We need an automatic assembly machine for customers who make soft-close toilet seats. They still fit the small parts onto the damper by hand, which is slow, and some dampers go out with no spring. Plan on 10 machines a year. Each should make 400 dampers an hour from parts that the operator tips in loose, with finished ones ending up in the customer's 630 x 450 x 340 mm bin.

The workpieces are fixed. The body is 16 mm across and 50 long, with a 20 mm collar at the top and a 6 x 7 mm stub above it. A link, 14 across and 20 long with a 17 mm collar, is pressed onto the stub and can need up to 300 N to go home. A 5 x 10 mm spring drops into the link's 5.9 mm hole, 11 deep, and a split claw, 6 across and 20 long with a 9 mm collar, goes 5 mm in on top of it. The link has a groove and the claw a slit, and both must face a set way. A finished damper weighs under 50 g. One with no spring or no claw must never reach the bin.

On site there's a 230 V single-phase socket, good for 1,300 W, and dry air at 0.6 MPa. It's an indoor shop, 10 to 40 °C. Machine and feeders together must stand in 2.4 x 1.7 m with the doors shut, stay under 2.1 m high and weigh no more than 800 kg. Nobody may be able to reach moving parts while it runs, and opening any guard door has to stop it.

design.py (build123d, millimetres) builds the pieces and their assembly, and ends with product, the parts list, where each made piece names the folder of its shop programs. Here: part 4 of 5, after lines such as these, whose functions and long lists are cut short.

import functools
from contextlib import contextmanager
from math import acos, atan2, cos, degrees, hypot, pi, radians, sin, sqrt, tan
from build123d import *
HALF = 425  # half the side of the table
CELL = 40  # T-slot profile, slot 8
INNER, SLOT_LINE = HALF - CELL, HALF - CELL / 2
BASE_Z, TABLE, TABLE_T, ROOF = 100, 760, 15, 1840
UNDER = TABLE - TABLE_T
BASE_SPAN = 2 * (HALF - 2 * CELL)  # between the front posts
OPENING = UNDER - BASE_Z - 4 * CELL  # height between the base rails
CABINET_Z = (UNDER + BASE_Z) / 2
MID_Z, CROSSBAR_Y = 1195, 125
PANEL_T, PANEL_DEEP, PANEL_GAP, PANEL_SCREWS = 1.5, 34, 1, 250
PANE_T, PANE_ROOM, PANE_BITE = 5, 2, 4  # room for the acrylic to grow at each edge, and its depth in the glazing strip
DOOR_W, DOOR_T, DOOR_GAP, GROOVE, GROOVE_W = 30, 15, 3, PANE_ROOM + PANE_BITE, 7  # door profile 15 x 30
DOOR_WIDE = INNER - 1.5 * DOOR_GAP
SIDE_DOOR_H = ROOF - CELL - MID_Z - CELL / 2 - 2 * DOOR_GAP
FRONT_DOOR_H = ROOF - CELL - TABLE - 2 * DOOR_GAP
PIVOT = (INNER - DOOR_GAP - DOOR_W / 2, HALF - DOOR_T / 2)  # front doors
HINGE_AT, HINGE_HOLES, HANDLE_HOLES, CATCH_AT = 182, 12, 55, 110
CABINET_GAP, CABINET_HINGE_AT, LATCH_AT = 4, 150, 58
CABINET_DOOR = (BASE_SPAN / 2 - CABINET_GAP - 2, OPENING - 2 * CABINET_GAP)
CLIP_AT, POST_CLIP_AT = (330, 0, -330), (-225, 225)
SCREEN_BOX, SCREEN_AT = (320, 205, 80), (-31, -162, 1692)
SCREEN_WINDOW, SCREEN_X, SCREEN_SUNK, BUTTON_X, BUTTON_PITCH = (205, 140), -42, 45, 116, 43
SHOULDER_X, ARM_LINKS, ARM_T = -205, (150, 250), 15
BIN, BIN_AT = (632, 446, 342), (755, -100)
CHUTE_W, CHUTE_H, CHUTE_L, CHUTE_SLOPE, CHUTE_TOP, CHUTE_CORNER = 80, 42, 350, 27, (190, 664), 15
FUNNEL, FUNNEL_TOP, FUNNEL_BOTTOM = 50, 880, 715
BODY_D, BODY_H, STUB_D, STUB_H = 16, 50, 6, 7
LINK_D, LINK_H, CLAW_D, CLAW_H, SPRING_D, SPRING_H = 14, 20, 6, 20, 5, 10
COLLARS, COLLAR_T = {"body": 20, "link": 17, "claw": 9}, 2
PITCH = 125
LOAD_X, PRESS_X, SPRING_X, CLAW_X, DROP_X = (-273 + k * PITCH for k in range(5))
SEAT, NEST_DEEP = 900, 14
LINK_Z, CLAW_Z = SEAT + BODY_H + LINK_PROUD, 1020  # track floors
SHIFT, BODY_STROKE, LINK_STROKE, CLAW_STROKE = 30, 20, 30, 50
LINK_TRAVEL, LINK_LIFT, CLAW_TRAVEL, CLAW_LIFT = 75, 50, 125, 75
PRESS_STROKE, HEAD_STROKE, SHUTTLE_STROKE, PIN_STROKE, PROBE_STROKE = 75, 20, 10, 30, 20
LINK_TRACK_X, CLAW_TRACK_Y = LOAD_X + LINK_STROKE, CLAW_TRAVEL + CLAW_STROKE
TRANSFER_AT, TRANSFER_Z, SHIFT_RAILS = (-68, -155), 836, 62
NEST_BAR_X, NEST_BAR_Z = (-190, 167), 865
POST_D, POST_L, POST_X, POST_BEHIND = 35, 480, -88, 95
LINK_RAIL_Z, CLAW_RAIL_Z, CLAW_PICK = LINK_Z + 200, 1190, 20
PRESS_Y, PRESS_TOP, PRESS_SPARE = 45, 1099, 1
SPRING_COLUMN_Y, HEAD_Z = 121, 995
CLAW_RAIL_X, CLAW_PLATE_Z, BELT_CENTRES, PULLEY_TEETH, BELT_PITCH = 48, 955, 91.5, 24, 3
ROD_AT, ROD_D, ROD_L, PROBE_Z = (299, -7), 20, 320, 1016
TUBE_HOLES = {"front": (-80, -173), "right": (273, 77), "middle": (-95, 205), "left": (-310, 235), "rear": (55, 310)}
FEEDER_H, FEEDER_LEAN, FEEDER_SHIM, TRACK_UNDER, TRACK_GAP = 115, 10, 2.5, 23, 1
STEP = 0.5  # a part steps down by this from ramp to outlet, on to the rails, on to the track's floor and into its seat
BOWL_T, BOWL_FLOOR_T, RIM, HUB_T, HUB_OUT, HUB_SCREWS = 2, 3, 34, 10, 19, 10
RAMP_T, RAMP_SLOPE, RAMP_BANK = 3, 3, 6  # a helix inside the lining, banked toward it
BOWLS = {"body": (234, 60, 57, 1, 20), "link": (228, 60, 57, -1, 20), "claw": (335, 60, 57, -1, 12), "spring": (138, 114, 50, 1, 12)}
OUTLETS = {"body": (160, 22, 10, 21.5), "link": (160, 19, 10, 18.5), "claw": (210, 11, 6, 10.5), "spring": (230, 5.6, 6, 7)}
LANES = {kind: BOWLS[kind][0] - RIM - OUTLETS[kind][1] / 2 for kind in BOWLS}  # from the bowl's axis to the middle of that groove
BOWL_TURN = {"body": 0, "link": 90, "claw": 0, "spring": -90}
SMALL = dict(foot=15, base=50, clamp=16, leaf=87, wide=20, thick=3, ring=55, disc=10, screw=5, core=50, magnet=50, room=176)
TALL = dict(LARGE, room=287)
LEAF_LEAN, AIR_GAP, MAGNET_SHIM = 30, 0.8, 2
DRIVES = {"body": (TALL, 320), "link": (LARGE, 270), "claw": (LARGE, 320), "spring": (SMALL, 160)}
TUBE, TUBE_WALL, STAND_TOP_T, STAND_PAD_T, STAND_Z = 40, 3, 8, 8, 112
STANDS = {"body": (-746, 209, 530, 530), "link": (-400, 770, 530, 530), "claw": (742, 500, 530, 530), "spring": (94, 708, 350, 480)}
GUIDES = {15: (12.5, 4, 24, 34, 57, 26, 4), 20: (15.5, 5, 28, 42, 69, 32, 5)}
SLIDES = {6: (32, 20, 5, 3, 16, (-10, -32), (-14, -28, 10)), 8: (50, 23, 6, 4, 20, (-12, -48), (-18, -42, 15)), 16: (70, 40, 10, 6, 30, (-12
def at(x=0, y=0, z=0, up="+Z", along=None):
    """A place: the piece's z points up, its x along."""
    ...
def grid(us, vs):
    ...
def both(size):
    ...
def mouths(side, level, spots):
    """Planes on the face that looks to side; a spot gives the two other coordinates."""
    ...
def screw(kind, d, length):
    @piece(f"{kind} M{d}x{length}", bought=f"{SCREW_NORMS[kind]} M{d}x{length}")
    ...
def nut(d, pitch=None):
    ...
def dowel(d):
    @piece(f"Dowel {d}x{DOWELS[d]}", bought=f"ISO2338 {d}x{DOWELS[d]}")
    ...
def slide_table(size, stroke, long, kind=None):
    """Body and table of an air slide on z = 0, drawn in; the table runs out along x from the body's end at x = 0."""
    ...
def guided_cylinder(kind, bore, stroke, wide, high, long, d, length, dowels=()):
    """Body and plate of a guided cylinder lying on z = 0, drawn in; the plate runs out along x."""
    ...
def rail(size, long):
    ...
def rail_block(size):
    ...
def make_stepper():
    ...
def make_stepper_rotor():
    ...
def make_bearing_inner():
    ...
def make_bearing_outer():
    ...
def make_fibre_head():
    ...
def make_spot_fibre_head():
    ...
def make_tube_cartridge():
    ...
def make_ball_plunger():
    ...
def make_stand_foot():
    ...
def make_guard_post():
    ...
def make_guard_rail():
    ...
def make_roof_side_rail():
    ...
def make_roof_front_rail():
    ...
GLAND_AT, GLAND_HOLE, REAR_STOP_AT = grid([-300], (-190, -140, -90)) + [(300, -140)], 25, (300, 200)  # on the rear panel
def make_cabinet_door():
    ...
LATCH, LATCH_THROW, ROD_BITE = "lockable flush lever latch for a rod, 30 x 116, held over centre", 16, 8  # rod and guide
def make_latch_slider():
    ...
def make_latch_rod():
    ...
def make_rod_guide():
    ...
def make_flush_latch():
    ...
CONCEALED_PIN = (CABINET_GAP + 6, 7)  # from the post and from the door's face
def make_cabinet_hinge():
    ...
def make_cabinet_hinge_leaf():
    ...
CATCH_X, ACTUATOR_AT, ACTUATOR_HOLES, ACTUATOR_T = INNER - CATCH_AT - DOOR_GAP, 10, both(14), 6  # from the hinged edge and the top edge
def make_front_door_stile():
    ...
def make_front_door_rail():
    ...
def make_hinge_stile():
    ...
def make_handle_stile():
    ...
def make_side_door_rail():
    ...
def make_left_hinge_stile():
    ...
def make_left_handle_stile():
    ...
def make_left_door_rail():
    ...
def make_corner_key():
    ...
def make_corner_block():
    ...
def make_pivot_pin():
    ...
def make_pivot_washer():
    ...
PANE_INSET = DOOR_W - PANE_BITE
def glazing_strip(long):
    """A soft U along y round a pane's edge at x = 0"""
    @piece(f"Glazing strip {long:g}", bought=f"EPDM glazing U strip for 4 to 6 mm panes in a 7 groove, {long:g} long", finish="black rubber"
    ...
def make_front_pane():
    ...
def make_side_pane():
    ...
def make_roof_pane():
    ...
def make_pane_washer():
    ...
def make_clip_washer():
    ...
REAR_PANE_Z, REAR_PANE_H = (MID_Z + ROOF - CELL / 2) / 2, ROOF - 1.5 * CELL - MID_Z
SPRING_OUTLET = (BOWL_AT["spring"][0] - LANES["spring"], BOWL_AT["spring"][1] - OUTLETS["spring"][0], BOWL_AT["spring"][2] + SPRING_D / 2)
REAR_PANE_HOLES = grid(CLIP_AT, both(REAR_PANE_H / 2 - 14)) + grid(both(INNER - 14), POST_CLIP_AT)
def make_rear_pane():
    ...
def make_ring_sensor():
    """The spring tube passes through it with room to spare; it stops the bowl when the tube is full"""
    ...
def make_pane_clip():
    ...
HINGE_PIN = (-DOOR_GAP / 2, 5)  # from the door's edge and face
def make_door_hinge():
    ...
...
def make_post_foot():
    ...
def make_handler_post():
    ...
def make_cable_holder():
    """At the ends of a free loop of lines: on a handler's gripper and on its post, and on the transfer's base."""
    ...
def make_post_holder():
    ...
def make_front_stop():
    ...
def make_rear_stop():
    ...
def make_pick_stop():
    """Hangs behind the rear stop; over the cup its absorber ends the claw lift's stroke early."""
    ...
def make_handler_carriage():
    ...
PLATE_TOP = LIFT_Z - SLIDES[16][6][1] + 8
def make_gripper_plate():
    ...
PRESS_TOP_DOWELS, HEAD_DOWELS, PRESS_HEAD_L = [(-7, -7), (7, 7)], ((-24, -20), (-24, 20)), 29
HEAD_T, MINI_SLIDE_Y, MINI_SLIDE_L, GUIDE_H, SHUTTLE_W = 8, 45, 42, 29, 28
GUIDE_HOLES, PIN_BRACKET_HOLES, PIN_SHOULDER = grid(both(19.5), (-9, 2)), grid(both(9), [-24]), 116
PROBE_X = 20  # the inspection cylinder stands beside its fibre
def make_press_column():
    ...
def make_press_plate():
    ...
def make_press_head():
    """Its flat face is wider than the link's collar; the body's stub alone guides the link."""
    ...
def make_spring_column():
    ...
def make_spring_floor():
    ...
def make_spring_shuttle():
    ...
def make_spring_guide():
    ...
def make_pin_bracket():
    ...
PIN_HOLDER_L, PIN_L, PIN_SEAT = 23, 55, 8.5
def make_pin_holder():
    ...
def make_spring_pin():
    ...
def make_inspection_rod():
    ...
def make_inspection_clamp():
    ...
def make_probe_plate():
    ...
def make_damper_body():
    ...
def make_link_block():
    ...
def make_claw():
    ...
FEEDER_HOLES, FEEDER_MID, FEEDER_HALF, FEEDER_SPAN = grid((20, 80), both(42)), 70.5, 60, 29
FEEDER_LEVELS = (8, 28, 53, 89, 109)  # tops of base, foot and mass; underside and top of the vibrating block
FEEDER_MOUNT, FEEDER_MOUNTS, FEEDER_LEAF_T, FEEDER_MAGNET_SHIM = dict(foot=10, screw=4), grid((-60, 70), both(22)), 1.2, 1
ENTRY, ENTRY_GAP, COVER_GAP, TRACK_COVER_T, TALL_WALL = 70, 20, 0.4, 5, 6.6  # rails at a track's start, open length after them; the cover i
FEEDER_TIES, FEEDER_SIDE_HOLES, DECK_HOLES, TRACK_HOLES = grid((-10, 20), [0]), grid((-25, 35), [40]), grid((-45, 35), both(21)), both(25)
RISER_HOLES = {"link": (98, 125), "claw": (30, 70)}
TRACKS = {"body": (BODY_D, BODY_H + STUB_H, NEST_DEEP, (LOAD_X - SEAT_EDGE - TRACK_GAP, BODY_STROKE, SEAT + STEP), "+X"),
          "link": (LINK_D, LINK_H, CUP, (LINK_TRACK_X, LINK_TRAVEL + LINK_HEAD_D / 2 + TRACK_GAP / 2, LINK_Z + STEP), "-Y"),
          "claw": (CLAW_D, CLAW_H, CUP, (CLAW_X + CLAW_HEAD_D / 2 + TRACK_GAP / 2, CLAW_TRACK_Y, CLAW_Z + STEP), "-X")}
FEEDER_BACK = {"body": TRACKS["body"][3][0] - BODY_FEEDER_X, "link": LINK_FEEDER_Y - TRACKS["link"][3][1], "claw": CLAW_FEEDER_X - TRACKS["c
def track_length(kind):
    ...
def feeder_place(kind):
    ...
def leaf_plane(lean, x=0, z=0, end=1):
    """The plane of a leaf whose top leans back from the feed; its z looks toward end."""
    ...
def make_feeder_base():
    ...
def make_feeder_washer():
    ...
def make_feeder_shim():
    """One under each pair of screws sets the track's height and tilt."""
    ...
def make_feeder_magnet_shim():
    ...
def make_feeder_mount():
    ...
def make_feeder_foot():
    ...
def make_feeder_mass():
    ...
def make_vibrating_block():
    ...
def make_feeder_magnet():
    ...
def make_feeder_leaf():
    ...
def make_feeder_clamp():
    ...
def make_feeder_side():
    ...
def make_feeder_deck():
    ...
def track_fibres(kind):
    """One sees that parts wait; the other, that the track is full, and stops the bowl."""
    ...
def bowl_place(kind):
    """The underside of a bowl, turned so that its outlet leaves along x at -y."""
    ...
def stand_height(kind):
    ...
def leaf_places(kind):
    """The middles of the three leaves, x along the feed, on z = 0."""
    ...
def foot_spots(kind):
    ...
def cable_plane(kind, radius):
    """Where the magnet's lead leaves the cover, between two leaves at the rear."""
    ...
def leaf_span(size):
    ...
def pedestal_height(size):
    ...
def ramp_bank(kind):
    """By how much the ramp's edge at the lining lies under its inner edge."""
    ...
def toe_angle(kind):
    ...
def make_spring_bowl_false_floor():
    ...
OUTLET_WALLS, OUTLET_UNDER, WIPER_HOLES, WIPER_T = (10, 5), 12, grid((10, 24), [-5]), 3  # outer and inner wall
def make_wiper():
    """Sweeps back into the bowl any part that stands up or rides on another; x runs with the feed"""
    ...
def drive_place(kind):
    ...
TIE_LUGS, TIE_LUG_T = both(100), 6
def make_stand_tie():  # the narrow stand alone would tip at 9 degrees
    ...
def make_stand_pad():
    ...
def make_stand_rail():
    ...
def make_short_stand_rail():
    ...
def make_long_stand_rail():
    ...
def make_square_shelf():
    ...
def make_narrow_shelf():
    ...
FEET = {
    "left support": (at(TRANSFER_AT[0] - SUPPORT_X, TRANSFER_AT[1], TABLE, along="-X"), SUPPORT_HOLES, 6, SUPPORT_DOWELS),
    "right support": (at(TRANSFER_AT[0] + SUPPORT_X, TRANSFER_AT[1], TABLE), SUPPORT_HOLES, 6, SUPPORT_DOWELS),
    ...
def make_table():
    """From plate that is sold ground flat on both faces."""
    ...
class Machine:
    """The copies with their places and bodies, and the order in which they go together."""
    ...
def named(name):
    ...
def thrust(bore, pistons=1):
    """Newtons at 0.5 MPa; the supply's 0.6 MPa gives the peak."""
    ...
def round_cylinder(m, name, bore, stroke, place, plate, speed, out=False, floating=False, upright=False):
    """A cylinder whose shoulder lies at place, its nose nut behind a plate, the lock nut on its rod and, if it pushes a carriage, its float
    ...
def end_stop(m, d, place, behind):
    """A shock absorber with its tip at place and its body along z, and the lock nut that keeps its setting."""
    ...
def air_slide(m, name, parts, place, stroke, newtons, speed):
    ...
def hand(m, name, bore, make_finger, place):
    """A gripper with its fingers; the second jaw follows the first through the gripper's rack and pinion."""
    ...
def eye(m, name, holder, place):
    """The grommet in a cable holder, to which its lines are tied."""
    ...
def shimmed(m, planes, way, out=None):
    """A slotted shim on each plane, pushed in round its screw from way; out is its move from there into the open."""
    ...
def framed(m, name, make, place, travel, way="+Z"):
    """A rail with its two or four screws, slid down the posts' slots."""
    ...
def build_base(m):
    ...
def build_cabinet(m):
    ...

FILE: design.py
def hang_cabinet_doors(m):
    wide = CABINET_DOOR[0]
    for name, s, along in (("left cabinet door", -1, "+X"), ("right cabinet door", 1, "-X")):
        with m.on(at(s * BASE_SPAN / 2, -HALF, CABINET_Z, "+Y", along)):
            for z in both(CABINET_HINGE_AT):
                with m.reaching((20, 0, 0), (0, 0, -60)):
                    m.put(make_cabinet_hinge, Pos(0, z), "+X", along=[(make_cabinet_hinge_leaf, Pos(0, z), name)])
            latch = name.replace("door", "latch")
            with m.on(body=name), m.bench(name):
                door = m.put(make_cabinet_door, Pos(CABINET_GAP + wide / 2, 0), "-Z")
                with m.on(at(CABINET_GAP + wide - LATCH_AT, along="+X" if s > 0 else "-X")):
                    m.join("weld", m.put(make_rod_guide, Pos(0, CABINET_DOOR[1] / 2 - 18, PANEL_T)), door)  # spot welds
                    pair = m.put(make_flush_latch, way="-Z", travel=35, along=[(make_latch_slider, Location(), latch)])
                    m.join("snap", pair[0], door)
                    m.put(make_latch_rod, at(0, 44, CELL / 2, "+Y"), travel=OPENING / 2, body=latch)
                    m.joint(latch, "slide", name, (0, 44, CELL / 2), "+Y", [-LATCH_THROW, 0], holds_by=pair)
            hung = next(step for step in m.steps if step.get("put") == ["@" + name])
            del hung["from"], hung["travel"]
            hung.update(turn={"at": [0, -SLOT_LINE, CABINET_Z + OPENING / 2], "axis": [1, 0, 0], "angle": -6}, path=[[0, 0, -12], [0, -90, 0]])
            m.joint(name, "hinge", "frame", (CONCEALED_PIN[0], 0, CONCEALED_PIN[1]), "+Y", [0, 90], after={latch: -LATCH_THROW})


def build_table(m):
    m.slot_nuts(make_table, Pos(0, 0, TABLE))
    with m.bench("table"):
        table = m.put(make_table, Pos(0, 0, TABLE), nuts=False)
        for x, y in grid(both(SLOT_LINE), both(SLOT_LINE)):
            m.put(make_guard_post, Pos(x, y, (TABLE + ROOF) / 2))
        m.put(make_inspection_rod, Pos(*ROD_AT, TABLE))
        for spot in TUBE_HOLES.values():
            m.join("press", m.put(make_table_grommet, Pos(*spot, UNDER), "-Z", 25), table)
        for kind in RISER_HOLES:
            m.put(named(kind + " riser"), feeder_place(kind) * Pos(0, 0, -FEEDER_SHIM))
        for x in both(PIVOT[0]):
            m.join("press", m.put(make_pivot_pin, Pos(x, -PIVOT[1], TABLE - 6)), table)
        with m.bench("funnel", "-Z"):
            m.join("weld", m.put(make_funnel, Pos(DROP_X, 0, FUNNEL_BOTTOM)), m.put(make_chute_hanger, at(DROP_X, 0, UNDER, "-Z"), "-Z"))  # TIG
    with m.reaching((0, 0, -200)):
        m.put(make_chute, CHUTE_PLACE, Plane(CHUTE_PLACE).x_dir, CHUTE_L)
    with m.on(CHUTE_PLACE):
        shimmed(m, mouths("+Y", CHUTE_W / 2, CHUTE_HOLES) + mouths("-Y", -CHUTE_W / 2, CHUTE_HOLES), (0, 0, -1), (0, -HALF - 100, 0))


def build_transfer(m):
    for side in ("left", "right"):
        m.put(make_nest_bracket, FEET[side + " bracket"][0])
        m.put(make_transfer_support, FEET[side + " support"][0])
    m.put(make_nest_bar, Pos(0, 0, NEST_BAR_Z))
    for k, x in enumerate((PRESS_X, SPRING_X, CLAW_X)):
        with m.on(Pos(x, 0, SEAT)), m.bench(f"nest {k + 1}"):
            m.put(make_nest, Pos(0, 0, NEST_BAR_Z + 20 - SEAT))
            m.put(make_ball_plunger, at(PLUNGER_X, PLUNGER_Y, SENSE_Z, "+X"))
            m.put(make_fibre_head, at(0, 20, SENSE_Z, "+Y"))
    x, y = TRANSFER_AT
    deck, high = TRANSFER_Z + 12, GUIDES[15][2]
    cross, beam = deck + high, deck + 2 * high + 10
    m.put(make_transfer_base, Pos(x, y, TRANSFER_Z))
    for s in both(SHIFT_RAILS):
        m.put(rail(15, 160), at(x + s, y, deck, along="+Y"))
        m.put(rail_block(15), at(x + s, LONG_RAIL_Y + SHIFT_BLOCK_Y, deck, along="+Y"), "-Y", 130, "shift")
    with m.bench("shift cylinder"):
        m.put(make_cylinder_bracket, Pos(x, SHIFT_SHOULDER, deck))
        round_cylinder(m, "shift", 16, SHIFT, at(x, SHIFT_SHOULDER, deck + BRACKET_AXIS, "+Y", "+Z"), 10, 200, floating=True)
        m.put(make_rod_lug, at(x, LONG_RAIL_Y + SHIFT_LUG_Y, cross, "-Z"), "+Y", body="shift")
    with m.on(Pos(x + BASE_HOLDER_AT[0], y + BASE_HOLDER_AT[1], deck)):
        eye(m, "base", m.put(make_cable_holder), Pos(*EYE_AT))
    with m.on(Pos(0, LONG_RAIL_Y), "shift"):
        with m.bench("cross plate"):
            m.put(make_cross_plate, Pos(x, 0, cross))
            for stop, way in zip(STOPS_X, ("-X", "+X")):
                m.put(make_limit_block, at(stop, STOP_Y, cross + 10, along=way))
        for stop, way, end in zip(STOPS_X, ("-X", "+X"), (-PITCH, 0)):
            m.stops.append({"joint": "transfer", "at": end, "between": ["Beam lug-1", end_stop(m, 8, at(stop, STOP_Y, cross + 25, way), 33)]})
        m.put(rail(15, 280), Pos(x + LONG_RAIL_X, 0, cross + 10))
        for u in LONG_BLOCKS:
            m.put(rail_block(15), Pos(PRESS_X + u, 0, cross + 10), "+X", 320 - u, "transfer")
        with m.bench("long cylinder"):
            m.put(make_cylinder_bracket, at(LONG_SHOULDER, LONG_CYLINDER_Y, cross + 10, along="-Y"))
            round_cylinder(m, "transfer", 16, PITCH, at(LONG_SHOULDER, LONG_CYLINDER_Y, cross + 10 + BRACKET_AXIS, "+X", "+Z"), 10, 300, out=True, floating=True)
            m.put(make_beam_lug, Pos(PRESS_X + LONG_LUG_X, 0, beam), "+X", body="transfer")
        with m.on(Pos(PRESS_X, 0, beam), "transfer"):
            m.put(make_transfer_beam)
            for k in range(4):
                hand(m, f"jaw {k + 1}", 16, make_transfer_finger, at(k * PITCH, GRIPPER_Y, 10, along="+Y"))
            holder = m.put(make_beam_cable_holder, Pos(BEAM_HOLDER_X, BEAM_HOLDER_Y, 10))
            eye(m, "beam", holder, at(BEAM_HOLDER_X, BEAM_HOLDER_Y - BEAM_HOLDER[1] / 2, 10 + BEAM_EYE_Z, "+Y"))


def bearing(m, place, body, way="+Z"):
    return m.put(make_bearing_outer, place, way, 20, along=[(make_bearing_inner, place, body)])


def set_screw(m, x, z, body):
    m.put(screw("Set screw", 3, 4), at(x + 4, 0, z, "+X"), travel=20, body=body)


def build_escapements(m):
    m.put(make_body_slide_stand, FEET["body stand"][0])
    with m.on(Pos(LOAD_X, BODY_STROKE)):
        air_slide(m, "separate", slide_table(8, BODY_STROKE, SLIDE_L), at(*BODY_SLIDE_AT, BODY_SLIDE_Z, along="-Y"), BODY_STROKE, thrust(8, 2), 200)
        with m.on(body="separate"), m.bench("separating seat"):
            m.put(make_separating_seat, Pos(0, 0, BODY_SLIDE_Z + SLIDES[8][1]))
            m.put(make_ball_plunger, at(PLUNGER_X, PLUNGER_Y, SEAT + SENSE_Z, "+X"))
    m.put(make_body_stop_plate, FEET["stop plate"][0])
    m.put(make_link_slide_stand, FEET["link stand"][0])
    with m.on(Pos(LINK_TRACK_X, LINK_TRAVEL)):
        air_slide(m, "link slide", slide_table(8, LINK_STROKE, SLIDE_L), at(*LINK_SLIDE_AT, LINK_SLIDE_Z, along="-X"), LINK_STROKE, thrust(8, 2), 200)
        face = LINK_SLIDE_Z + SLIDES[8][1]
        with m.on(body="link slide"), m.bench("link spindle"):
            motor = m.put(make_stepper, Pos(0, 0, face), along=[(make_stepper_rotor, Pos(0, 0, face), "link turn")])
            m.put(make_link_motor_plate, Pos(0, 0, face))
            m.put(make_link_housing, Pos(0, 0, face + LINK_PLATE_T))
            _, inner = bearing(m, Pos(0, 0, LINK_CAP_Z - 8), "link turn")
            m.join("press", m.put(make_link_spindle, at(z=LINK_CAP_Z), body="link turn"), inner)
            set_screw(m, 2, LINK_CAP_Z + 9 - LINK_HOUSING_H, "link turn")
            with m.on(at(z=LINK_CAP_Z, along="-Y")):
                m.put(make_link_retainer)
                for z in (ANGLE_FIBRE, HOME_FIBRE):
                    m.put(make_spot_fibre_head, at(0, -21, LINK_Z - LINK_CAP_Z + z, "-Y"))
            m.joint("link turn", "hinge", "link slide", (0, 0, LINK_CAP_Z), "+Z", None, motor, 0.45, 1800)
    m.put(make_claw_stand, FEET["claw stand"][0])
    with m.on(Pos(CLAW_X, CLAW_TRACK_Y)):
        top = CLAW_PLATE_Z + 10
        m.put(rail(15, 160), at(CLAW_RAIL_X, CLAW_BLOCK_Y, CLAW_STAND_Z, along="+Y"))
        m.put(rail_block(15), at(CLAW_RAIL_X, CLAW_BLOCK_Y, CLAW_STAND_Z, along="+Y"), "+Y", 110, "claw slide")
        with m.bench("claw escapement"):
            with m.bench("claw cylinder"):
                m.put(make_claw_cylinder_plate, at(CLAW_RAIL_X, CLAW_STAND_Y + CLAW_STAND_L / 2, CLAW_STAND_Z, "+Y", "-X"))
                round_cylinder(m, "claw slide", 20, CLAW_STROKE, at(CLAW_RAIL_X, CLAW_STAND_Y + CLAW_STAND_L / 2 + 10, top + CLAW_AXIS, "-Y", "+Z"), 10, 200, floating=True)
                m.put(make_claw_lug, Pos(CLAW_RAIL_X, CLAW_LUG_Y, top), "-Y", body="claw slide")
            with m.on(body="claw slide"):
                m.put(make_claw_carriage, Pos(0, 0, CLAW_PLATE_Z), "-Z")
                with m.bench("claw spindle"):
                    m.put(make_claw_housing, Pos(0, 0, top))
                    upper = bearing(m, Pos(0, 0, CLAW_CAP_Z - 8), "claw turn")
                    m.put(make_housing_sleeve, Pos(0, 0, top + 8), "-Z")
                    m.put(make_spindle_sleeve, Pos(0, 0, top + 8), "-Z", body="claw turn")
                    lower = bearing(m, Pos(0, 0, top), "claw turn", "-Z")
                    m.join("press", m.put(make_claw_spindle, Pos(0, 0, CLAW_CAP_Z), travel=90, body="claw turn"), upper[1], lower[1])
                    m.put(make_adjusting_ring, Pos(0, 0, top - 8), "-Z", body="claw turn")
                    set_screw(m, 6, top - 4.5, "claw turn")
                m.put(make_claw_retainer, Pos(0, 0, CLAW_CAP_Z))
                for z in (ANGLE_FIBRE, HOME_FIBRE):
                    m.put(make_spot_fibre_head, at(-21, 0, CLAW_Z + z, "-X"))
                motor = m.put(make_stepper, at(0, BELT_CENTRES, top, "-Z", "-X"), "+Z", along=[(make_stepper_rotor, at(0, BELT_CENTRES, top, "-Z"), "claw motor")])
                pulleys = []
                for make, y, flat, body in ((make_motor_pulley, BELT_CENTRES, 2, "claw motor"), (make_spindle_pulley, 0, 4.5, "claw turn")):
                    with m.on(Pos(0, y, PULLEY_Z)):
                        pulleys.append(m.put(make, way="-Z", body=body))
                        set_screw(m, flat, 16, body)
                # The endless belt goes on together with its pulleys and is tensioned in the motor's clearance holes
                belt = m.put(make_belt, Pos(0, BELT_CENTRES / 2, PULLEY_Z + 1.5), in_place="wound")
                m.joint("claw turn", "hinge", "claw slide", (0, 0, CLAW_CAP_Z), "+Z", None, motor, 0.45, 1800)
                m.joint("claw motor", "hinge", "claw slide", (0, BELT_CENTRES, top), "+Z")
                m.couples.append({"follows": "claw motor", "drive": "claw turn", "between": pulleys, "belt": belt})


def build_press(m):
    m.put(make_press_column, FEET["press"][0])
    with m.on(Pos(PRESS_X, 0, PRESS_TOP)), m.bench("press head"):
        m.put(make_press_plate)
        round_cylinder(m, "press", 32, PRESS_STROKE, at(z=15, up="-Z", along="+Y"), 15, 200, upright=True)
        m.put(make_press_head, Pos(0, 0, SEAT + BODY_H + LINK_H + PRESS_STROKE - PRESS_SPARE - PRESS_TOP), "-Z", body="press")


def build_spring_station(m):
    m.put(make_spring_column, FEET["spring"][0])
    with m.on(Pos(SPRING_X, 0, HEAD_Z + HEAD_T)):
        air_slide(m, "spring head", guided_cylinder("guided", 16, HEAD_STROKE, 64, 33, 53, 5, 35, HEAD_DOWELS), at(0, SPRING_COLUMN_Y, 9, "-Y", "-Z"), HEAD_STROKE, thrust(16), 100)
        with m.on(body="spring head"), m.bench("spring separator", "-Y"):
            m.put(make_spring_floor, Pos(0, 0, -HEAD_T))
            air_slide(m, "spring shuttle", slide_table(6, SHUTTLE_STROKE, MINI_SLIDE_L), at(0, MINI_SLIDE_Y, along="-Y"), SHUTTLE_STROKE, thrust(6, 2), 100)
            m.put(make_spring_shuttle, body="spring shuttle")
            with m.bench("spring guide"):
                guide = m.put(make_spring_guide)
                m.join("press", m.put(make_tube_cartridge, Pos(0, SHUTTLE_STROKE, GUIDE_H), travel=20), guide)
                m.put(make_spot_fibre_head, at(25, SHUTTLE_STROKE, SPRING_H / 2, "+X"), travel=20)
            with m.bench("spring pin drive"):
                m.put(make_pin_bracket)
                round_cylinder(m, "spring pin", 16, PIN_STROKE, at(z=PIN_SHOULDER, up="-Z", along="-X"), 10, 250, upright=True)
                holder = m.put(make_pin_holder, Pos(0, 0, PIN_SHOULDER - ROD_REACH), "-Z", body="spring pin")
                m.join("press", m.put(make_spring_pin, Pos(0, 0, PIN_SHOULDER - ROD_REACH - PIN_HOLDER_L + PIN_SEAT - PIN_L), "-Z", body="spring pin"), holder)


def build_handler(m, kind, x, z, travel, lift, slide, newtons):
    go, down = kind + " travel", kind + " lift"
    with m.bench(kind + " post"):
        m.put(make_post_foot, FEET[kind + " post"][0])
        post = m.put(make_handler_post, FEET[kind + " post"][0] * Pos(0, 0, POST_Z))
    m.join("press", m.put(dowel(STOP_PIN), at(x + POST_X, travel + POST_BEHIND - POST_D / 2 + STOP_PIN_IN, STOP_PIN_Z[kind == "claw"], "-Y"), travel=15), post)
    with m.on(Pos(x, 0, z)), m.bench(kind + " handler", travel=200):
        with m.bench(kind + " beam"):
            m.put(named(kind + " beam"), Pos(BEAM_X, 0))
            m.put(rail(20, 220 if travel > 100 else 160), at(BEAM_X, travel / 2, 0, "+X"))
            m.put(rail_block(20), at(BEAM_X, 0, 0, "+X"), "-Y", 90, go)
            m.put(make_front_stop, Pos(0, -BEAM_END), "-Y")
            with m.bench(kind + " travel drive", "+X"):
                m.put(make_rear_stop, Pos(0, travel + BEAM_END))
                round_cylinder(m, go, 16, travel, at(HANDLER_AXIS[0], travel + BEAM_END + 10, HANDLER_AXIS[1], "-Y", "+Z"), 10, 250, out=True, floating=True)
                m.put(make_rod_lug, at(CARRIAGE_X, HANDLER_LUG_Y, HANDLER_AXIS[1], "-X", "+Z"), "-Y", body=go)
        holders = [m.put(make_post_holder, Pos(POST_X, travel + POST_BEHIND, s), "-X") for s in both(HOLDER_Z)]
        with m.on(body=go):
            carriage = m.put(make_handler_carriage, way="+X")
            air_slide(m, down, slide, at(LIFT_X, 0, LIFT_Z, "+X", "-Z"), lift, newtons, 250)
        for y, way, end in ((-35, "-Y", 0), (travel + 35, "+Y", -travel)):
            m.stops.append({"joint": go, "at": end, "between": [carriage, end_stop(m, 10, at(CARRIAGE_X + 5, y, 0, way), BEAM_END - 25)]})
        if kind == "claw":  # this stop meets the lift only at the rear end of the travel, so it is not listed
            with m.on(Pos(0, travel + BEAM_END + 10)), m.bench("pick stop", "+Y", 60):
                m.put(make_pick_stop)
                end_stop(m, 8, at(*PICK_STOP_AT, "-Z"), 28)
        with m.on(Pos(LIFT_X + SLIDES[16][1], 0), down), m.bench(kind + " head", "+X"):
            m.put(make_gripper_plate)
            hand(m, kind + " jaw", 20, named(kind + " finger"), at(0, 0, HAND_Z, "-X", "-Z"))
            with m.on(Pos(4, 0, PLATE_TOP)):
                eye(m, kind + " hand", m.put(make_cable_holder), Pos(*EYE_AT))
    m.join("clamp", post, *holders)
    with m.on(FEET[kind + " post"][0] * at(z=POST_Z + POST_L, along="-X")):
        eye(m, kind + " post", m.put(make_cable_holder), Pos(*EYE_AT))


def build_inspection(m):
    with m.bench("inspection"):
        m.join("clamp", m.put(make_inspection_clamp, at(*ROD_AT, PROBE_Z + 33, along="-Y")), "Inspection rod-1")
        with m.on(Pos(DROP_X, 0, PROBE_Z)):
            air_slide(m, "probe", guided_cylinder("twin-rod", 10, PROBE_STROKE, 42, 17, 66, 4, 20), at(PROBE_X + 8.5, 0, 9, "-X", "-Z"), PROBE_STROKE, thrust(10, 2), 150)
            m.put(make_probe_plate, way="-Z", body="probe")
            m.put(make_fibre_head, travel=20, body="probe")


def build_linear_feeder(m, kind, make_part, count):
    high, collar = TRACKS[kind][1], COLLARS[kind]
    with m.on(feeder_place(kind)):
        for x, _ in FEEDER_HOLES[::2]:
            m.put(make_feeder_shim, at(x, 0, -FEEDER_SHIM, along="+Y" if x < 50 else "-Y"))
        with m.bench(kind + " linear feeder"):
            m.put(make_feeder_foot)
            m.put(make_feeder_mass)
            for spot in FEEDER_MOUNTS:
                m.put(make_feeder_mount, Pos(*spot, FEEDER_LEVELS[0]), "-Z")
            m.put(make_feeder_base, way="-Z")
            m.put(make_feeder_magnet_shim, Pos(5, 0, FEEDER_LEVELS[2]))
            m.put(make_feeder_magnet, Pos(5, 0, FEEDER_LEVELS[2] + FEEDER_MAGNET_SHIM))
            for side in both(1):
                plane = leaf_plane(FEEDER_LEAN, side * FEEDER_HALF, FEEDER_MID, side).location
                m.put(make_feeder_leaf, plane)
                m.put(make_feeder_clamp, plane * Pos(0, -FEEDER_SPAN, FEEDER_LEAF_T))
            m.put(make_vibrating_block, way="+Y")
            for side, s in (("-Y", -1), ("+Y", 1)):
                m.put(make_feeder_clamp, leaf_plane(FEEDER_LEAN, s * FEEDER_HALF, FEEDER_MID, s).location * Pos(0, FEEDER_SPAN, FEEDER_LEAF_T))
                m.put(make_feeder_side, Pos(0, s * 27.5), side)
                m.fasten("Button screw", 5, 10, mouths(side, s * 29, FEEDER_SIDE_HOLES))
            with m.bench(kind + " track"), m.on(Pos(FEEDER_BACK[kind], 0, FEEDER_H + TRACK_UNDER)):
                m.put(make_feeder_deck, Pos(-FEEDER_BACK[kind], 0, -TRACK_UNDER))
                lane = m.put(named(kind + " track"))
                for x in (-collar / 2 - k * (collar + 0.2) for k in range(count)):
                    hanging = x < ENTRY - track_length(kind)
                    m.join("rests", m.put(make_part, Pos(x, 0, STEP * hanging), travel=high + 5), lane)
                m.put(named(kind + " track cover"), Pos(0, 0, high + COVER_GAP))
                for spot in track_fibres(kind):
                    m.put(make_fibre_head, Pos(*spot, high + COVER_GAP + TRACK_COVER_T), travel=20)
        for spot in FEEDER_HOLES:
            m.put(make_feeder_washer, Pos(*spot, FEEDER_LEVELS[0]), travel=20)


def build_door(m, name, high, stiles, make_rail, make_key, make_pane, up, catch=False):
    """A door with its hinged edge on x = 0 and its face on z = 0; up is the sign of y at its top."""
    ends = ((0, "+X", 1), (DOOR_WIDE, "-X", -1))
    with m.on(body=name):
        def stile(k):
            x, inward, s = ends[k]
            m.put(stiles[k], at(x, 0, -DOOR_T, "-Y" if s > 0 else "+Y", inward))
            for v in both(1):
                m.put(make_key, at(x, v * high / 2, along=inward if s * v < 0 else ("-Y" if v > 0 else "+Y")), "+Y" if v > 0 else "-Y")

        stile(0)
        rails = {v: m.put(make_rail, at(DOOR_WIDE / 2, v * high / 2, -DOOR_T, "-X" if v > 0 else "+X", "-Y" if v > 0 else "+Y"), "+X") for v in both(1)}
        with m.on(Pos(DOOR_WIDE / 2, 0, -DOOR_T / 2)), m.bench(name + " pane", "+X", DOOR_WIDE):
            m.put(make_pane)
            x, y = DOOR_WIDE / 2 - PANE_INSET, high / 2 - PANE_INSET
            tall, short = 2 * (y + PANE_ROOM), 2 * (x - PANE_BITE)
            for long, place, out in ((tall, at(-x), "-X"), (tall, at(x, along="-X"), "+X"), (short, at(0, -y, along="+Y"), "-Y"), (short, at(0, y, along="-Y"), "+Y")):
                m.put(glazing_strip(int(long)), place, out, 10)
        with m.bench(name + " stile", "+X"):
            stile(1)
        m.put(make_coded_actuator, at(CATCH_X, up * (high / 2 - ACTUATOR_AT), -DOOR_T, "-Z"))
        if catch:
            m.join("glue", m.put(make_striker, at(CATCH_X, -up * (high / 2 - 7), -DOOR_T, "-Z")), rails[-up])


def build_guard(m):
    roof = ROOF - CELL / 2
    for s in both(1):
        framed(m, f"mid rail {s}", make_guard_rail, at(s * SLOT_LINE, 0, MID_Z, "+Y"), ROOF - MID_Z + 30)
    framed(m, "rear mid rail", make_guard_rail, at(0, SLOT_LINE, MID_Z, "+X"), ROOF - MID_Z + 30)
    framed(m, "rear roof rail", make_guard_rail, at(0, SLOT_LINE, roof, "+X"), 60)
    with m.bench("roof"):
        framed(m, "crossbar", make_guard_rail, at(0, CROSSBAR_Y, roof, "+X"), 60)
        for s in both(1):
            framed(m, f"roof rail {s}", make_roof_side_rail, at(s * SLOT_LINE, 0, roof, "+Y"), INNER - CROSSBAR_Y + 40, "-Y")
    for name, s, along in (("left front door", -1, "+X"), ("right front door", 1, "-X")):
        m.put(make_pivot_washer, Pos(s * PIVOT[0], -PIVOT[1], TABLE))
        with m.bench(name), m.on(at(s * (INNER - DOOR_GAP), -HALF, (TABLE + ROOF - CELL) / 2, "-Y", along)):
            build_door(m, name, FRONT_DOOR_H, [make_front_door_stile] * 2, make_front_door_rail, make_corner_block, make_front_pane, -s)
            m.joint(name, "hinge", "frame", (DOOR_W / 2, 0, -DOOR_T / 2), "-Y", [0, 137])
        m.put(make_pivot_washer, Pos(s * PIVOT[0], -PIVOT[1], ROOF - CELL - DOOR_GAP + 0.01))
    with m.bench("front roof rail", travel=60):
        bar = m.put(make_roof_front_rail, at(0, -SLOT_LINE, roof, "+X", "+Z"))
        for x in both(PIVOT[0]):
            m.join("press", m.put(make_pivot_pin, Pos(x, -PIVOT[1], ROOF - CELL - 12), "-Z"), bar)
        for x in both(CATCH_AT):
            m.put(make_door_switch, at(x, -SLOT_LINE, ROOF - CELL, "-Z"))
    for x, y in grid(both(SLOT_LINE), both(CATCH_AT)):
        for make, place in ((make_door_catch, at(x, y, MID_Z + CELL / 2, along="-Y" if x > 0 else "+Y")), (make_door_switch, at(x, y, ROOF - CELL, "-Z", "+Y" if x > 0 else "-Y"))):
            with m.on(place), m.reaching((0, -35, 0)):
                m.put(make)
    for x in CLIP_AT:
        with m.reaching((0, 40, 0)):
            m.put(make_pane_clip, at(x, SLOT_LINE, MID_Z + CELL / 2))
            m.put(make_pane_clip, at(x, SLOT_LINE, ROOF - CELL, "-Z", "-X"))
    for z in POST_CLIP_AT:
        with m.reaching((0, 40, 0)):
            m.put(make_pane_clip, at(-INNER, SLOT_LINE, REAR_PANE_Z + z, "+X", "-Z"), travel=25)
            m.put(make_pane_clip, at(INNER, SLOT_LINE, REAR_PANE_Z + z, "-X", "+Z"), travel=25)


def close_guard(m):
    for side, s, out in (("right", 1, "+X"), ("left", -1, "-X")):
        stiles, make_rail = ([make_hinge_stile, make_handle_stile], make_side_door_rail) if s > 0 else ([make_left_hinge_stile, make_left_handle_stile], make_left_door_rail)
        for end, e, along in (("front", -1, "+Y"), ("rear", 1, "-Y")):
            name = f"{side} {end} guard door"
            with m.on(at(s * HALF, e * (INNER - DOOR_GAP), REAR_PANE_Z, out, along)):
                with m.bench(name, travel=40):
                    build_door(m, name, SIDE_DOOR_H, stiles, make_rail, make_corner_key, make_side_pane, -s * e, True)
                    m.put(make_door_handle, at(DOOR_WIDE - DOOR_W / 2, along="+Y"), body=name)
                for z in both(HINGE_AT):
                    m.put(make_door_hinge, Pos(0, z), along=[(make_door_hinge_leaf, Pos(0, z), name)])
                m.joint(name, "hinge", "frame", (HINGE_PIN[0], 0, HINGE_PIN[1]), "-Y", [0, 181])
    with m.on(at(0, HALF - PANE_T, REAR_PANE_Z, "+Y", "-X")):
        m.put(make_rear_pane)
        for x, y in REAR_PANE_HOLES:
            m.put(make_clip_washer, Pos(x, y, PANE_T))
    m.put(make_ring_sensor, at(SPRING_OUTLET[0], HALF - PANE_T, SPRING_OUTLET[2], "-Y"))
    m.put(make_roof_pane, Pos(0, 0, ROOF))
    for x, y in grid(both(SLOT_LINE), both(SLOT_LINE)):
        m.put(make_pane_washer, Pos(x, y, ROOF + PANE_T))

def arm_points():
    """Shoulder, elbow and wrist of the touchscreen's arm in plan."""
    shoulder, wrist = Vector(SHOULDER_X, CROSSBAR_Y), Vector(SCREEN_AT[0], SCREEN_AT[1] + SCREEN_BOX[2] + 22)
    (upper, lower), line = ARM_LINKS, wrist - shoulder
    turn = atan2(line.Y, line.X) + acos((upper ** 2 + line.length ** 2 - lower ** 2) / (2 * upper * line.length))
    return shoulder, shoulder + Vector(cos(turn), sin(turn)) * upper, wrist


def build_screen(m):
    shoulder, elbow, wrist = arm_points()
    top = ROOF - CELL - 20
    low = top - 2 * ARM_T - 20
    with m.reaching((0, 60, 0)):
        m.put(make_arm_shoulder, at(shoulder.X, shoulder.Y, ROOF - CELL, "-Z"))
    m.put(make_arm_upper_link, Plane(shoulder + (0, 0, top - ARM_T), elbow - shoulder, (0, 0, 1)).location, "-Z")
    m.put(make_arm_spacer, Pos(elbow.X, elbow.Y, low + ARM_T), "-Z")
    with m.bench("touchscreen", "-Z"):
        with m.on(at(*SCREEN_AT, "+Y", "+X")):
            box = m.put(make_screen_box)
            for make, spot in ((make_touch_panel, (SCREEN_X, 0)), *zip([make_push_button] * 3 + [make_stop_button], BUTTONS)):
                m.join("clamp", m.put(make, Pos(*spot), "-Z", 70), box)  # clip and clamp rings are not drawn
        with m.bench("screen back", "+Y"):
            m.put(make_screen_back, at(SCREEN_AT[0], SCREEN_AT[1] + SCREEN_BOX[2], SCREEN_AT[2], "-Y"))
            m.put(make_arm_yoke, Pos(wrist.X, wrist.Y - 22, low), "+Y")
        with m.on(at(*SCREEN_AT, "+Y", "+X")):
            shimmed(m, mouths("-X", SCREEN_BOX[0] / 2 - PANEL_T, BACK_SCREWS) + mouths("+X", PANEL_T - SCREEN_BOX[0] / 2, BACK_SCREWS), (0, 0, 1))
        m.put(make_arm_lower_link, Plane(elbow + (0, 0, low), wrist - elbow, (0, 0, 1)).location)


def build_bowl_feeder(m, kind):
    x, y, wide, deep = STANDS[kind]
    high, (size, _), (r, rim, depth, turn, _) = stand_height(kind), DRIVES[kind], BOWLS[kind]
    grade = "small" if size is SMALL else "large"
    tall = "tall" if size is TALL else grade
    rails = [make_stand_rail] * 2 if wide == deep else [make_short_stand_rail, make_long_stand_rail]
    corners = grid(both(wide / 2 - TUBE / 2), both(deep / 2 - TUBE / 2))
    ties = [Pos(x + u, SLOT_LINE, MID_Z - CELL / 2) for u in TIE_LUGS if kind == "spring"]
    for place in ties:
        m.slot_nuts(make_stand_tie, place)
    with m.reaching((0, -50, 0), (600, 0, 0)), m.bench(kind + " bowl feeder", {"body": "-X", "claw": "+X"}.get(kind, "+Y"), 300), m.reaching():
        with m.on(Pos(x, y)):  # MIG welds
            top = m.put(named(kind + " stand top"), Pos(0, 0, high))
            legs = [m.put(named(kind + " stand leg"), Pos(u, v, (high - STAND_TOP_T + STAND_Z) / 2), "-Z") for u, v in corners]
            m.join("weld", top, *legs)
            bars = []
            for z in (high - STAND_TOP_T - TUBE / 2, STAND_Z + TUBE / 2):
                for k, s in enumerate(both(1)):
                    bars += [m.put(rails[0], at(0, s * (deep - TUBE) / 2, z, "+X"), "-Z"), m.put(rails[1], at(s * (wide - TUBE) / 2, 0, z, "+Y"), "-Z")]
                    m.join("weld", bars[-2], legs[k], legs[k + 2])
                    m.join("weld", bars[-1], legs[2 * k], legs[2 * k + 1])
            m.join("weld", m.put(make_square_shelf if wide == deep else make_narrow_shelf, Pos(0, 0, STAND_Z + TUBE - 1), "-Z"), *bars[4:])
            for place in ties:
                m.join("weld", m.put(make_stand_tie, Pos(-x, -y) * place, "-Y", nuts=False), bars[0])
            for leg, (u, v) in zip(legs, corners):
                m.join("weld", m.put(make_stand_pad, Pos(u, v, STAND_Z), "-Z"), leg)
            for k, (u, v) in enumerate(corners):
                with m.bench(f"{kind} stand foot {k + 1}", "-Z"):
                    m.put(make_stand_foot, Pos(u, v))
                    m.put(nut(16), Pos(u, v, STAND_Z - STAND_PAD_T - 8))
        deck = size["foot"] + size["base"]
        under = deck + size["room"]
        with m.reaching((0, 0, -60), (0, -deep, 0)), m.on(drive_place(kind)), m.bench(kind + " bowl drive"), m.reaching():
            m.put(named(kind + " drive base"), Pos(0, 0, size["foot"]))
            m.put(named(tall + " pedestal"), Pos(0, 0, deck))
            m.put(named(grade + " magnet shim"), Pos(0, 0, deck + pedestal_height(size)))
            m.put(named(grade + " magnet"), Pos(0, 0, deck + pedestal_height(size) + MAGNET_SHIM))
            places = [Pos(0, 0, deck + size["room"] / 2) * place for place in leaf_places(kind)]
            for place in places:
                m.put(named(tall + " leaf block"), place)
            with m.bench(kind + " bowl carrier"):
                m.put(named(kind + " drive disc"), Pos(0, 0, under))
                m.put(named(grade + " armature"), Pos(0, 0, under), "-Z")
                for place in places:
                    m.put(named(tall + " leaf block"), place * Rot(0, 180, 0))
            m.steps[-1]["travel"] = 60
            for place in places:
                with m.on(place):
                    m.put(named(grade + " leaf"), leaf_plane(LEAF_LEAN).location, "-Y" if turn > 0 else "+Y")
                for flip in (0, 180):
                    m.put(named(grade + " leaf clamp"), place * Rot(0, flip, 0) * leaf_plane(LEAF_LEAN).location * Pos(0, -leaf_span(size), size["thick"] / 2), travel=20)
            with m.on(Pos(0, 0, size["foot"])):
                m.put(named(kind + " drive hatch"), way="+X", travel=DRIVES[kind][1] / 2)
                cover = m.put(named(kind + " drive cover"), way="-X", travel=DRIVES[kind][1] / 2)
                m.join("snap", m.put(make_cover_grommet, cable_plane(kind, DRIVES[kind][1] / 2).location * Rot(180, 0, 0), "-X", 15), cover)
            for spot in foot_spots(kind):
                m.put(named(grade + " mount"), Pos(*spot), "-Z")
        with m.on(bowl_place(kind)), m.bench(kind + " bowl"):  # TIG stitch welds
            bottom = m.put(named(kind + " bowl floor"))
            lining = m.put(named(kind + " bowl lining"))
            m.join("weld", bottom, lining, m.put(named(kind + " bowl hub"), Rot(0, 0, -45 - BOWL_TURN[kind]), "-Z"))
            if rim - depth > BOWL_FLOOR_T:
                m.join("weld", lining, m.put(make_spring_bowl_false_floor, Pos(0, 0, rim - depth)))
            toe = Pos(0, 0, rim - depth - (ramp_bank(kind) + RAMP_T) / 2) * Rot(0, 0, toe_angle(kind))
            m.join("weld", lining, m.put(named(kind + " bowl ramp"), toe, travel=rim + 10))
            ledge = m.put(named(kind + " bowl rim"))
            wall = m.put(named(kind + " bowl wall"), travel=rim + 10)
            outlet = m.put(named(kind + " bowl outlet"))
            m.join("weld", ledge, lining, wall)
            m.join("weld", wall, bottom, outlet)
            m.join("weld", lining, outlet)
            long, _, deep_groove, gap = OUTLETS[kind]
            blade = Pos(0, RIM - r, rim - deep_groove + gap + WIPER_T / 2)
            m.put(make_wiper, blade * Rot(0, 90 - 90 * turn, 0), "+Z")
            with m.on(blade):
                m.fasten("Button screw", 4, 10, mouths("+Z", WIPER_T / 2, [(turn * u, v) for u, v in WIPER_HOLES]))
            if kind == "spring":
                m.join("press", m.put(make_tube_cartridge, at(long, -LANES[kind], rim - deep_groove + SPRING_D / 2, "+X"), travel=20), outlet)


def build():
    m = Machine()
    build_base(m)
    build_cabinet(m)
    build_table(m)
    build_transfer(m)
    build_escapements(m)
    build_linear_feeder(m, "body", make_damper_body, 17)
    build_linear_feeder(m, "link", make_link_block, 4)
    build_linear_feeder(m, "claw", make_claw, 4)
    build_press(m)
    build_spring_station(m)
    build_handler(m, "link", LOAD_X, LINK_RAIL_Z, LINK_TRAVEL, LINK_LIFT, slide_table(16, LINK_LIFT, 106), thrust(16, 2))
    build_handler(m, "claw", CLAW_X, CLAW_RAIL_Z, CLAW_TRAVEL, CLAW_LIFT, slide_table(16, CLAW_LIFT, 131, "20"), thrust(20))
    build_inspection(m)
    build_guard(m)
    build_screen(m)
    close_guard(m)
    hang_cabinet_doors(m)
    for kind in BOWLS:
        build_bowl_feeder(m, kind)
    m.put(make_bin, Pos(*BIN_AT), "+X")
    m.put(make_gate_box, Pos(*GATE_BOX_AT))
    return m


# ======== Tubes and cables
#
# 230 V, 10 A: mains cord -> main switch -> breaker -> terminal strip -> power supply and contactor. Earth runs in the same
#   cables to the terminal strip, whose rail bonds the board. Frame, table, panels and cabinet doors have an earth wire each;
#   each magnet's lead earths its feeder, and a strap carries that on to the stand, past the rubber mounts.
# 24 V, 10 A: power supply -> PLC, touch panel, fibre amplifiers, ring sensor, door switches and safety relay.
# 24 V, 6.6 A behind the safety relay: two stepper drivers (2.2 A each) with a lead to each motor, the contactor's coil, the dump
#   valve and, through the PLC's outputs, the twenty valves (two coils each, one on at a time, 0.1 A).
# The three bays under the mid rails are open for the tracks, and need a fence on site, 850 from them. Start and reset are only
#   on the gate box, outside that fence; the relay does not reset until the gate's switch is wired in. The hanging box is for setting up.
# After each reset both spindles turn until their lower fibre sees the home hole. The upper fibre then finds each part's angle.
# A fibre in the spring guide sees the spring in the shuttle, and then sees it gone. A missing spring or a bad part stops the cycle.
# Air, 0.6 MPa, no oil: air unit -> two manifolds -> two 4 mm tubes to each cylinder; the exhaust is piped out to the silencer.
#   Each cylinder's reed switches have one lead to the PLC, and each fibre head one fibre to its amplifier. No axis has an encoder or an electric brake.
#   An upright cylinder's check valve is opened by a short pilot tube from the cylinder's other port, which is not drawn.
# Lines from a moving piece are tied in its cable holder, if it has one, and then stand in a free loop that is long enough for every stroke.

# The points of each bundle; None is the next hole that it passes, a name one of TIED; the points before LOOP ride with its moving end
LOOP = "loop"
ROUTES = {
    "Cylinder 16x30-1": [(-79, -283, 905), (-84, -247, 833), None],
    "Cylinder 16x125-1": [(-190, -275, 925), LOOP, (-115, -255, 810), None],
    "Gripper 16-1": [(-112, -157, 933), (0, -155, 938), None, (42, -312, 968), LOOP, None, (-48, -240, 795), None],
    "Gripper 16-2": [None, (52, -312, 962), LOOP, None, (-45, -244, 798), None],
    "Gripper 16-3": [None, (52, -322, 974), LOOP, None, None],
    "Gripper 16-4": [(200, -153, 932), (70, -160, 940), None, (62, -320, 966), LOOP, None, (-39, -252, 804), None],
    "Slide body 8x20-1": [(-310, 112, 781), None],
    "Stepper-1": [(-77, 179, 798), LOOP, None, (-8, 275, 332)],
    "Cylinder 20x50-1": [(61, 365, 990), None],
    "Stepper-2": [(62, 330, 894), LOOP, None],
    "Upright cylinder 32x75-1": [(-123, 81, 1117), None],
    "Guided body 16x20-1": [(-37, 134, 1097), None],
    "Slide body 6x10-1": [(-75, 110, 990), LOOP, None],
    "Upright cylinder 16x30-1": [(-90, 60, 1090), LOOP, None],
    "Cylinder 16x75-1": [(-310, 206, 1252), None],
    "Slide body 16x50-1": [(-295, -60, 1290), (-310, 40, 1372), LOOP, None, (-335, 228, 1000), None],
    "Gripper 20-1": [(-258, -62, 1135), None, (-295, 35, 1385), LOOP, None, (-342, 236, 1000), None],
    "Cylinder 16x125-2": [(71, 279, 1264), (80, 287, 1112), None],
    "Slide body 16x75-1": [(85, -55, 1350), (75, 70, 1428), LOOP, None, (35, 295, 1000), None],
    "Gripper 20-2": [(117, -62, 1171), None, (92, 65, 1440), LOOP, None, (28, 302, 1000), None],
    "Guided body 10x20-1": [(264, 38, 1122), None],
    "Fibre head-1": [(-190, 43, 864), None, (107, 302, 505)],
    "Fibre head-2": [(-72, 136, 820), None, (100, 319, 573)],
    "Fibre head-4": [(-345, 137, 930), None, (-132, 286, 592)],
    "Fibre head-5": [(-416, 78, 917), None],
    "Fibre head-6": [None, (81, 328, 566)],
    "Fibre head-7": [(-285, 476, 985), (-307, 316, 800), None, (-124, 281, 571)],
    "Fibre head-8": [(215, 130, 1060), None],
    "Fibre head-9": [(400, 120, 1050), None],
    "Fibre head-10": [(235, 45, 1050), LOOP, None],
    "Spot fibre head-1": [LOOP, None, (108, 306, 521)],
    "Spot fibre head-2": [LOOP, None, (138, 336, 567)],
    "Spot fibre head-3": [(73, 338, 820), LOOP, None],
    "Spot fibre head-4": [(55, 325, 832), LOOP, None],
    "Spot fibre head-5": [(35, 50, 990), LOOP, (30, 150, 900), None, (130, 300, 520)],
    "Ring sensor-1": [(15, 385, 1470), "rear mid rail", None, (-60, 275, 520)],
    "Feeder controller-1": [(-166, 247, 280), (61, 306, 304)],
    "Large magnet-1": [None, "body stand", None],
    "Feeder controller-1 run signal": [(-119, 259, 369)],
    "Feeder controller-2": [(-72, 246, 304), (59, 307, 366)],
    "Large magnet-2": [None, "link stand", None],
    "Feeder controller-2 run signal": [(-117, 264, 392)],
    "Feeder magnet-1": [(-332, 167, 798), None],
    "Feeder controller-3 run signal": [(-69, 250, 350)],
    "Feeder controller-4": [(76, 316, 359)],
    "Feeder magnet-2": [(-193, 342, 775), None],
    "Feeder controller-4 run signal": [(-26, 266, 376)],
    "Feeder controller-5": [(91, 292, 281)],
    "Feeder magnet-3": [(293, 89, 821), None],
    "Feeder controller-6": [(105, 311, 361)],
    "Small magnet-1": [(102, 713, 1287), None, "spring stand", None, (-212, 354, 279)],
    "Feeder controller-6 run signal": [(41, 277, 459)],
    "Large magnet-3": [None, "claw stand", None],
    "Earth lug-1": [(106, 311, 364)],
    "Earth stud-2": [(69, 333, 386)],
    "Earth stud-3": [(383, -303, 359)],
    "Earth stud-4": [(124, 316, 389)],
    "Earth stud-5": [(-351, -340, 413), LOOP],
    "Earth stud-6": [(370, -363, 411), LOOP],
    "Earth stud-9": [(738, 563, 735), None, (693, 664, 678)],
    "Gate box": [(-520, -310, 60), None, (-150, 200, 290)],
    "Rear stop button": [(200, 270, 500)],
    "Left stop button": [(-150, 200, 330)],
    "Touchscreen": [None, "arm", None],
    "Buttons": [(-35, -99, 1727), None, "arm", None],
    "Stop button": [(-51, -99, 1720), None, "arm", None],
    "Left door switches": ["left roof rail", None, (-83, 259, 347)],
    "Door switch-3": [(-372, 4, 1794)],
    "Door switch-1": ["left front corner"],
    "Door switch-2": [(-5, -367, 1796)],
    "Door switch-5": ["right front corner"],
    "Door switch-6": [(364, 1, 1794)],
    "Right door switches": ["right roof rail", None],
    "Main switch-1 to Breaker-1": [(-376, -138, 581)],
    "Breaker-1 to Terminal strip-1": [(137, 306, 299)],
    "Terminal strip-1 to Power supply-1": [(172, 313, 364), (69, 290, 338)],
    "Terminal strip-1 to Contactor-1": [(107, 312, 273)],
    "Contactor-1 to Terminal strip-1": [(62, 290, 363), (190, 319, 363)],
    "Safety relay-1 to Contactor-1": [(-141, 257, 317)],
    "Power supply-1 to Controller-1": [(-30, 270, 429)],
    "Power supply-1 to Fibre amplifiers-1": [(82, 328, 412)],
    "Fibre amplifiers-1 to Controller-1": [(144, 314, 552)],
    "Safety relay-1 to Stepper driver-1": [(-2, 222, 375)],
    "Safety relay-1 to Stepper driver-2": [(-16, 262, 375)],
    "Controller-1 to Stepper driver-2": [(60, 292, 390)],
    "Controller-1 to Valve manifold-1": [(-83, -90, 328)],
    "Air feed": [(-470, -330, 350), None, (-250, -230, 150), (-100, -215, 125)],
    "Air supply": ["air supply"],
    "Dump valve": [(-490, -280, 490), (-485, -290, 320), None, (-120, 200, 360)],
    "Exhaust 1": [(-256, -216, 132)],
    "Exhaust 2": [(130, -240, 130), (-270, -200, 225)],
    "Mains cord": ["mains cord"],
    "Spring tube": [(-8, 175, 1299), LOOP, None],
}
AIR, LEAD, MAINS, EARTH = "#2060d0 plastic", "black rubber", "grey rubber", "#70a830 plastic"
BEND, BEHIND, UNDER_RAIL, TIE_Z, SUPPLY_Y = 30, HALF + 65, INNER - 34, ROOF - CELL - 12, 1100


def off_the_stand(kind, edge, grommet):
    """From a drive's cover over its stand's top to an edge, down that side, and along the back of the cabinet."""
    x, y, z = (drive_place(kind) * Pos(0, 0, DRIVES[kind][0]["foot"]) * cable_plane(kind, DRIVES[kind][1] / 2 + 65).location).position
    top, (u, v), (end, level) = stand_height(kind) + 10, (edge[0] or x, edge[1] or y), GLAND_AT[grommet - 1]
    return [(x, y, z), (x, y, top), (u, v, top), (u, v, CABINET_Z + level), *[(u, BEHIND, CABINET_Z + level)] * (v != BEHIND), (end, BEHIND, CABINET_Z + level)]


def round_the_corner(side):
    return [(side * UNDER_RAIL, -CATCH_AT - 10, TIE_Z), (side * UNDER_RAIL, -UNDER_RAIL, TIE_Z), (side * (CATCH_AT + 10), -UNDER_RAIL, TIE_Z)]


def down_the_post(side, hole):
    x, (u, v) = side * (INNER - 16), TUBE_HOLES[hole]
    return [(x, INNER - 16, TIE_Z), (x, INNER - 16, TABLE + 45), (u, INNER - 16, TABLE + 45), (u, v, TABLE + 45)]


# The corners of the ways that are tied to arm, frame and stands
TIED = {
    "arm": [(SCREEN_AT[0] + SCREEN_HOLE[0], -40, 1747), (-48, 25, 1757), (-56, 88, 1757), (-120, 88, TIE_Z), (16 - INNER, 88, TIE_Z), *down_the_post(-1, "left")],
    "left roof rail": [(-UNDER_RAIL, CATCH_AT + 10, TIE_Z), *down_the_post(-1, "left")],
    "right roof rail": [(UNDER_RAIL, CATCH_AT + 10, TIE_Z), *down_the_post(1, "rear")],
    "left front corner": round_the_corner(-1), "right front corner": round_the_corner(1)[::-1],
    "body stand": off_the_stand("body", (0, BEHIND), 1), "link stand": off_the_stand("link", (-681, 0), 2),
    "spring stand": off_the_stand("spring", (-97, 0), 3), "claw stand": off_the_stand("claw", (461, 0), 4),
    "air supply": [(-461, -10, 442), (-HALF - 20, -10, 5)], "mains cord": [(-444, -200, 528), (-HALF - 8, 30, 528), (-HALF - 8, 30, 4)],
    "rear mid rail": [(SPRING_OUTLET[0], INNER - 8, MID_Z + 50), (INNER - 24, INNER - 8, MID_Z + 50), (INNER - 24, INNER - 8, TABLE + 60), (TUBE_HOLES["rear"][0], INNER - 8, TABLE + 60)]}
# The cable holders that a unit's lines pass, and the hole in the table of those that don't take the nearest
HOLDERS = {**{f"Gripper 16-{k + 1}": ["beam", "base", "front"] for k in range(4)},
           "Gripper 20-1": ["link hand", "link post", "left"], f"Slide body 16x{LINK_LIFT}-1": ["link post", "left"],
           "Gripper 20-2": ["claw hand", "claw post", "rear"], f"Slide body 16x{CLAW_LIFT}-1": ["claw post", "rear"]}
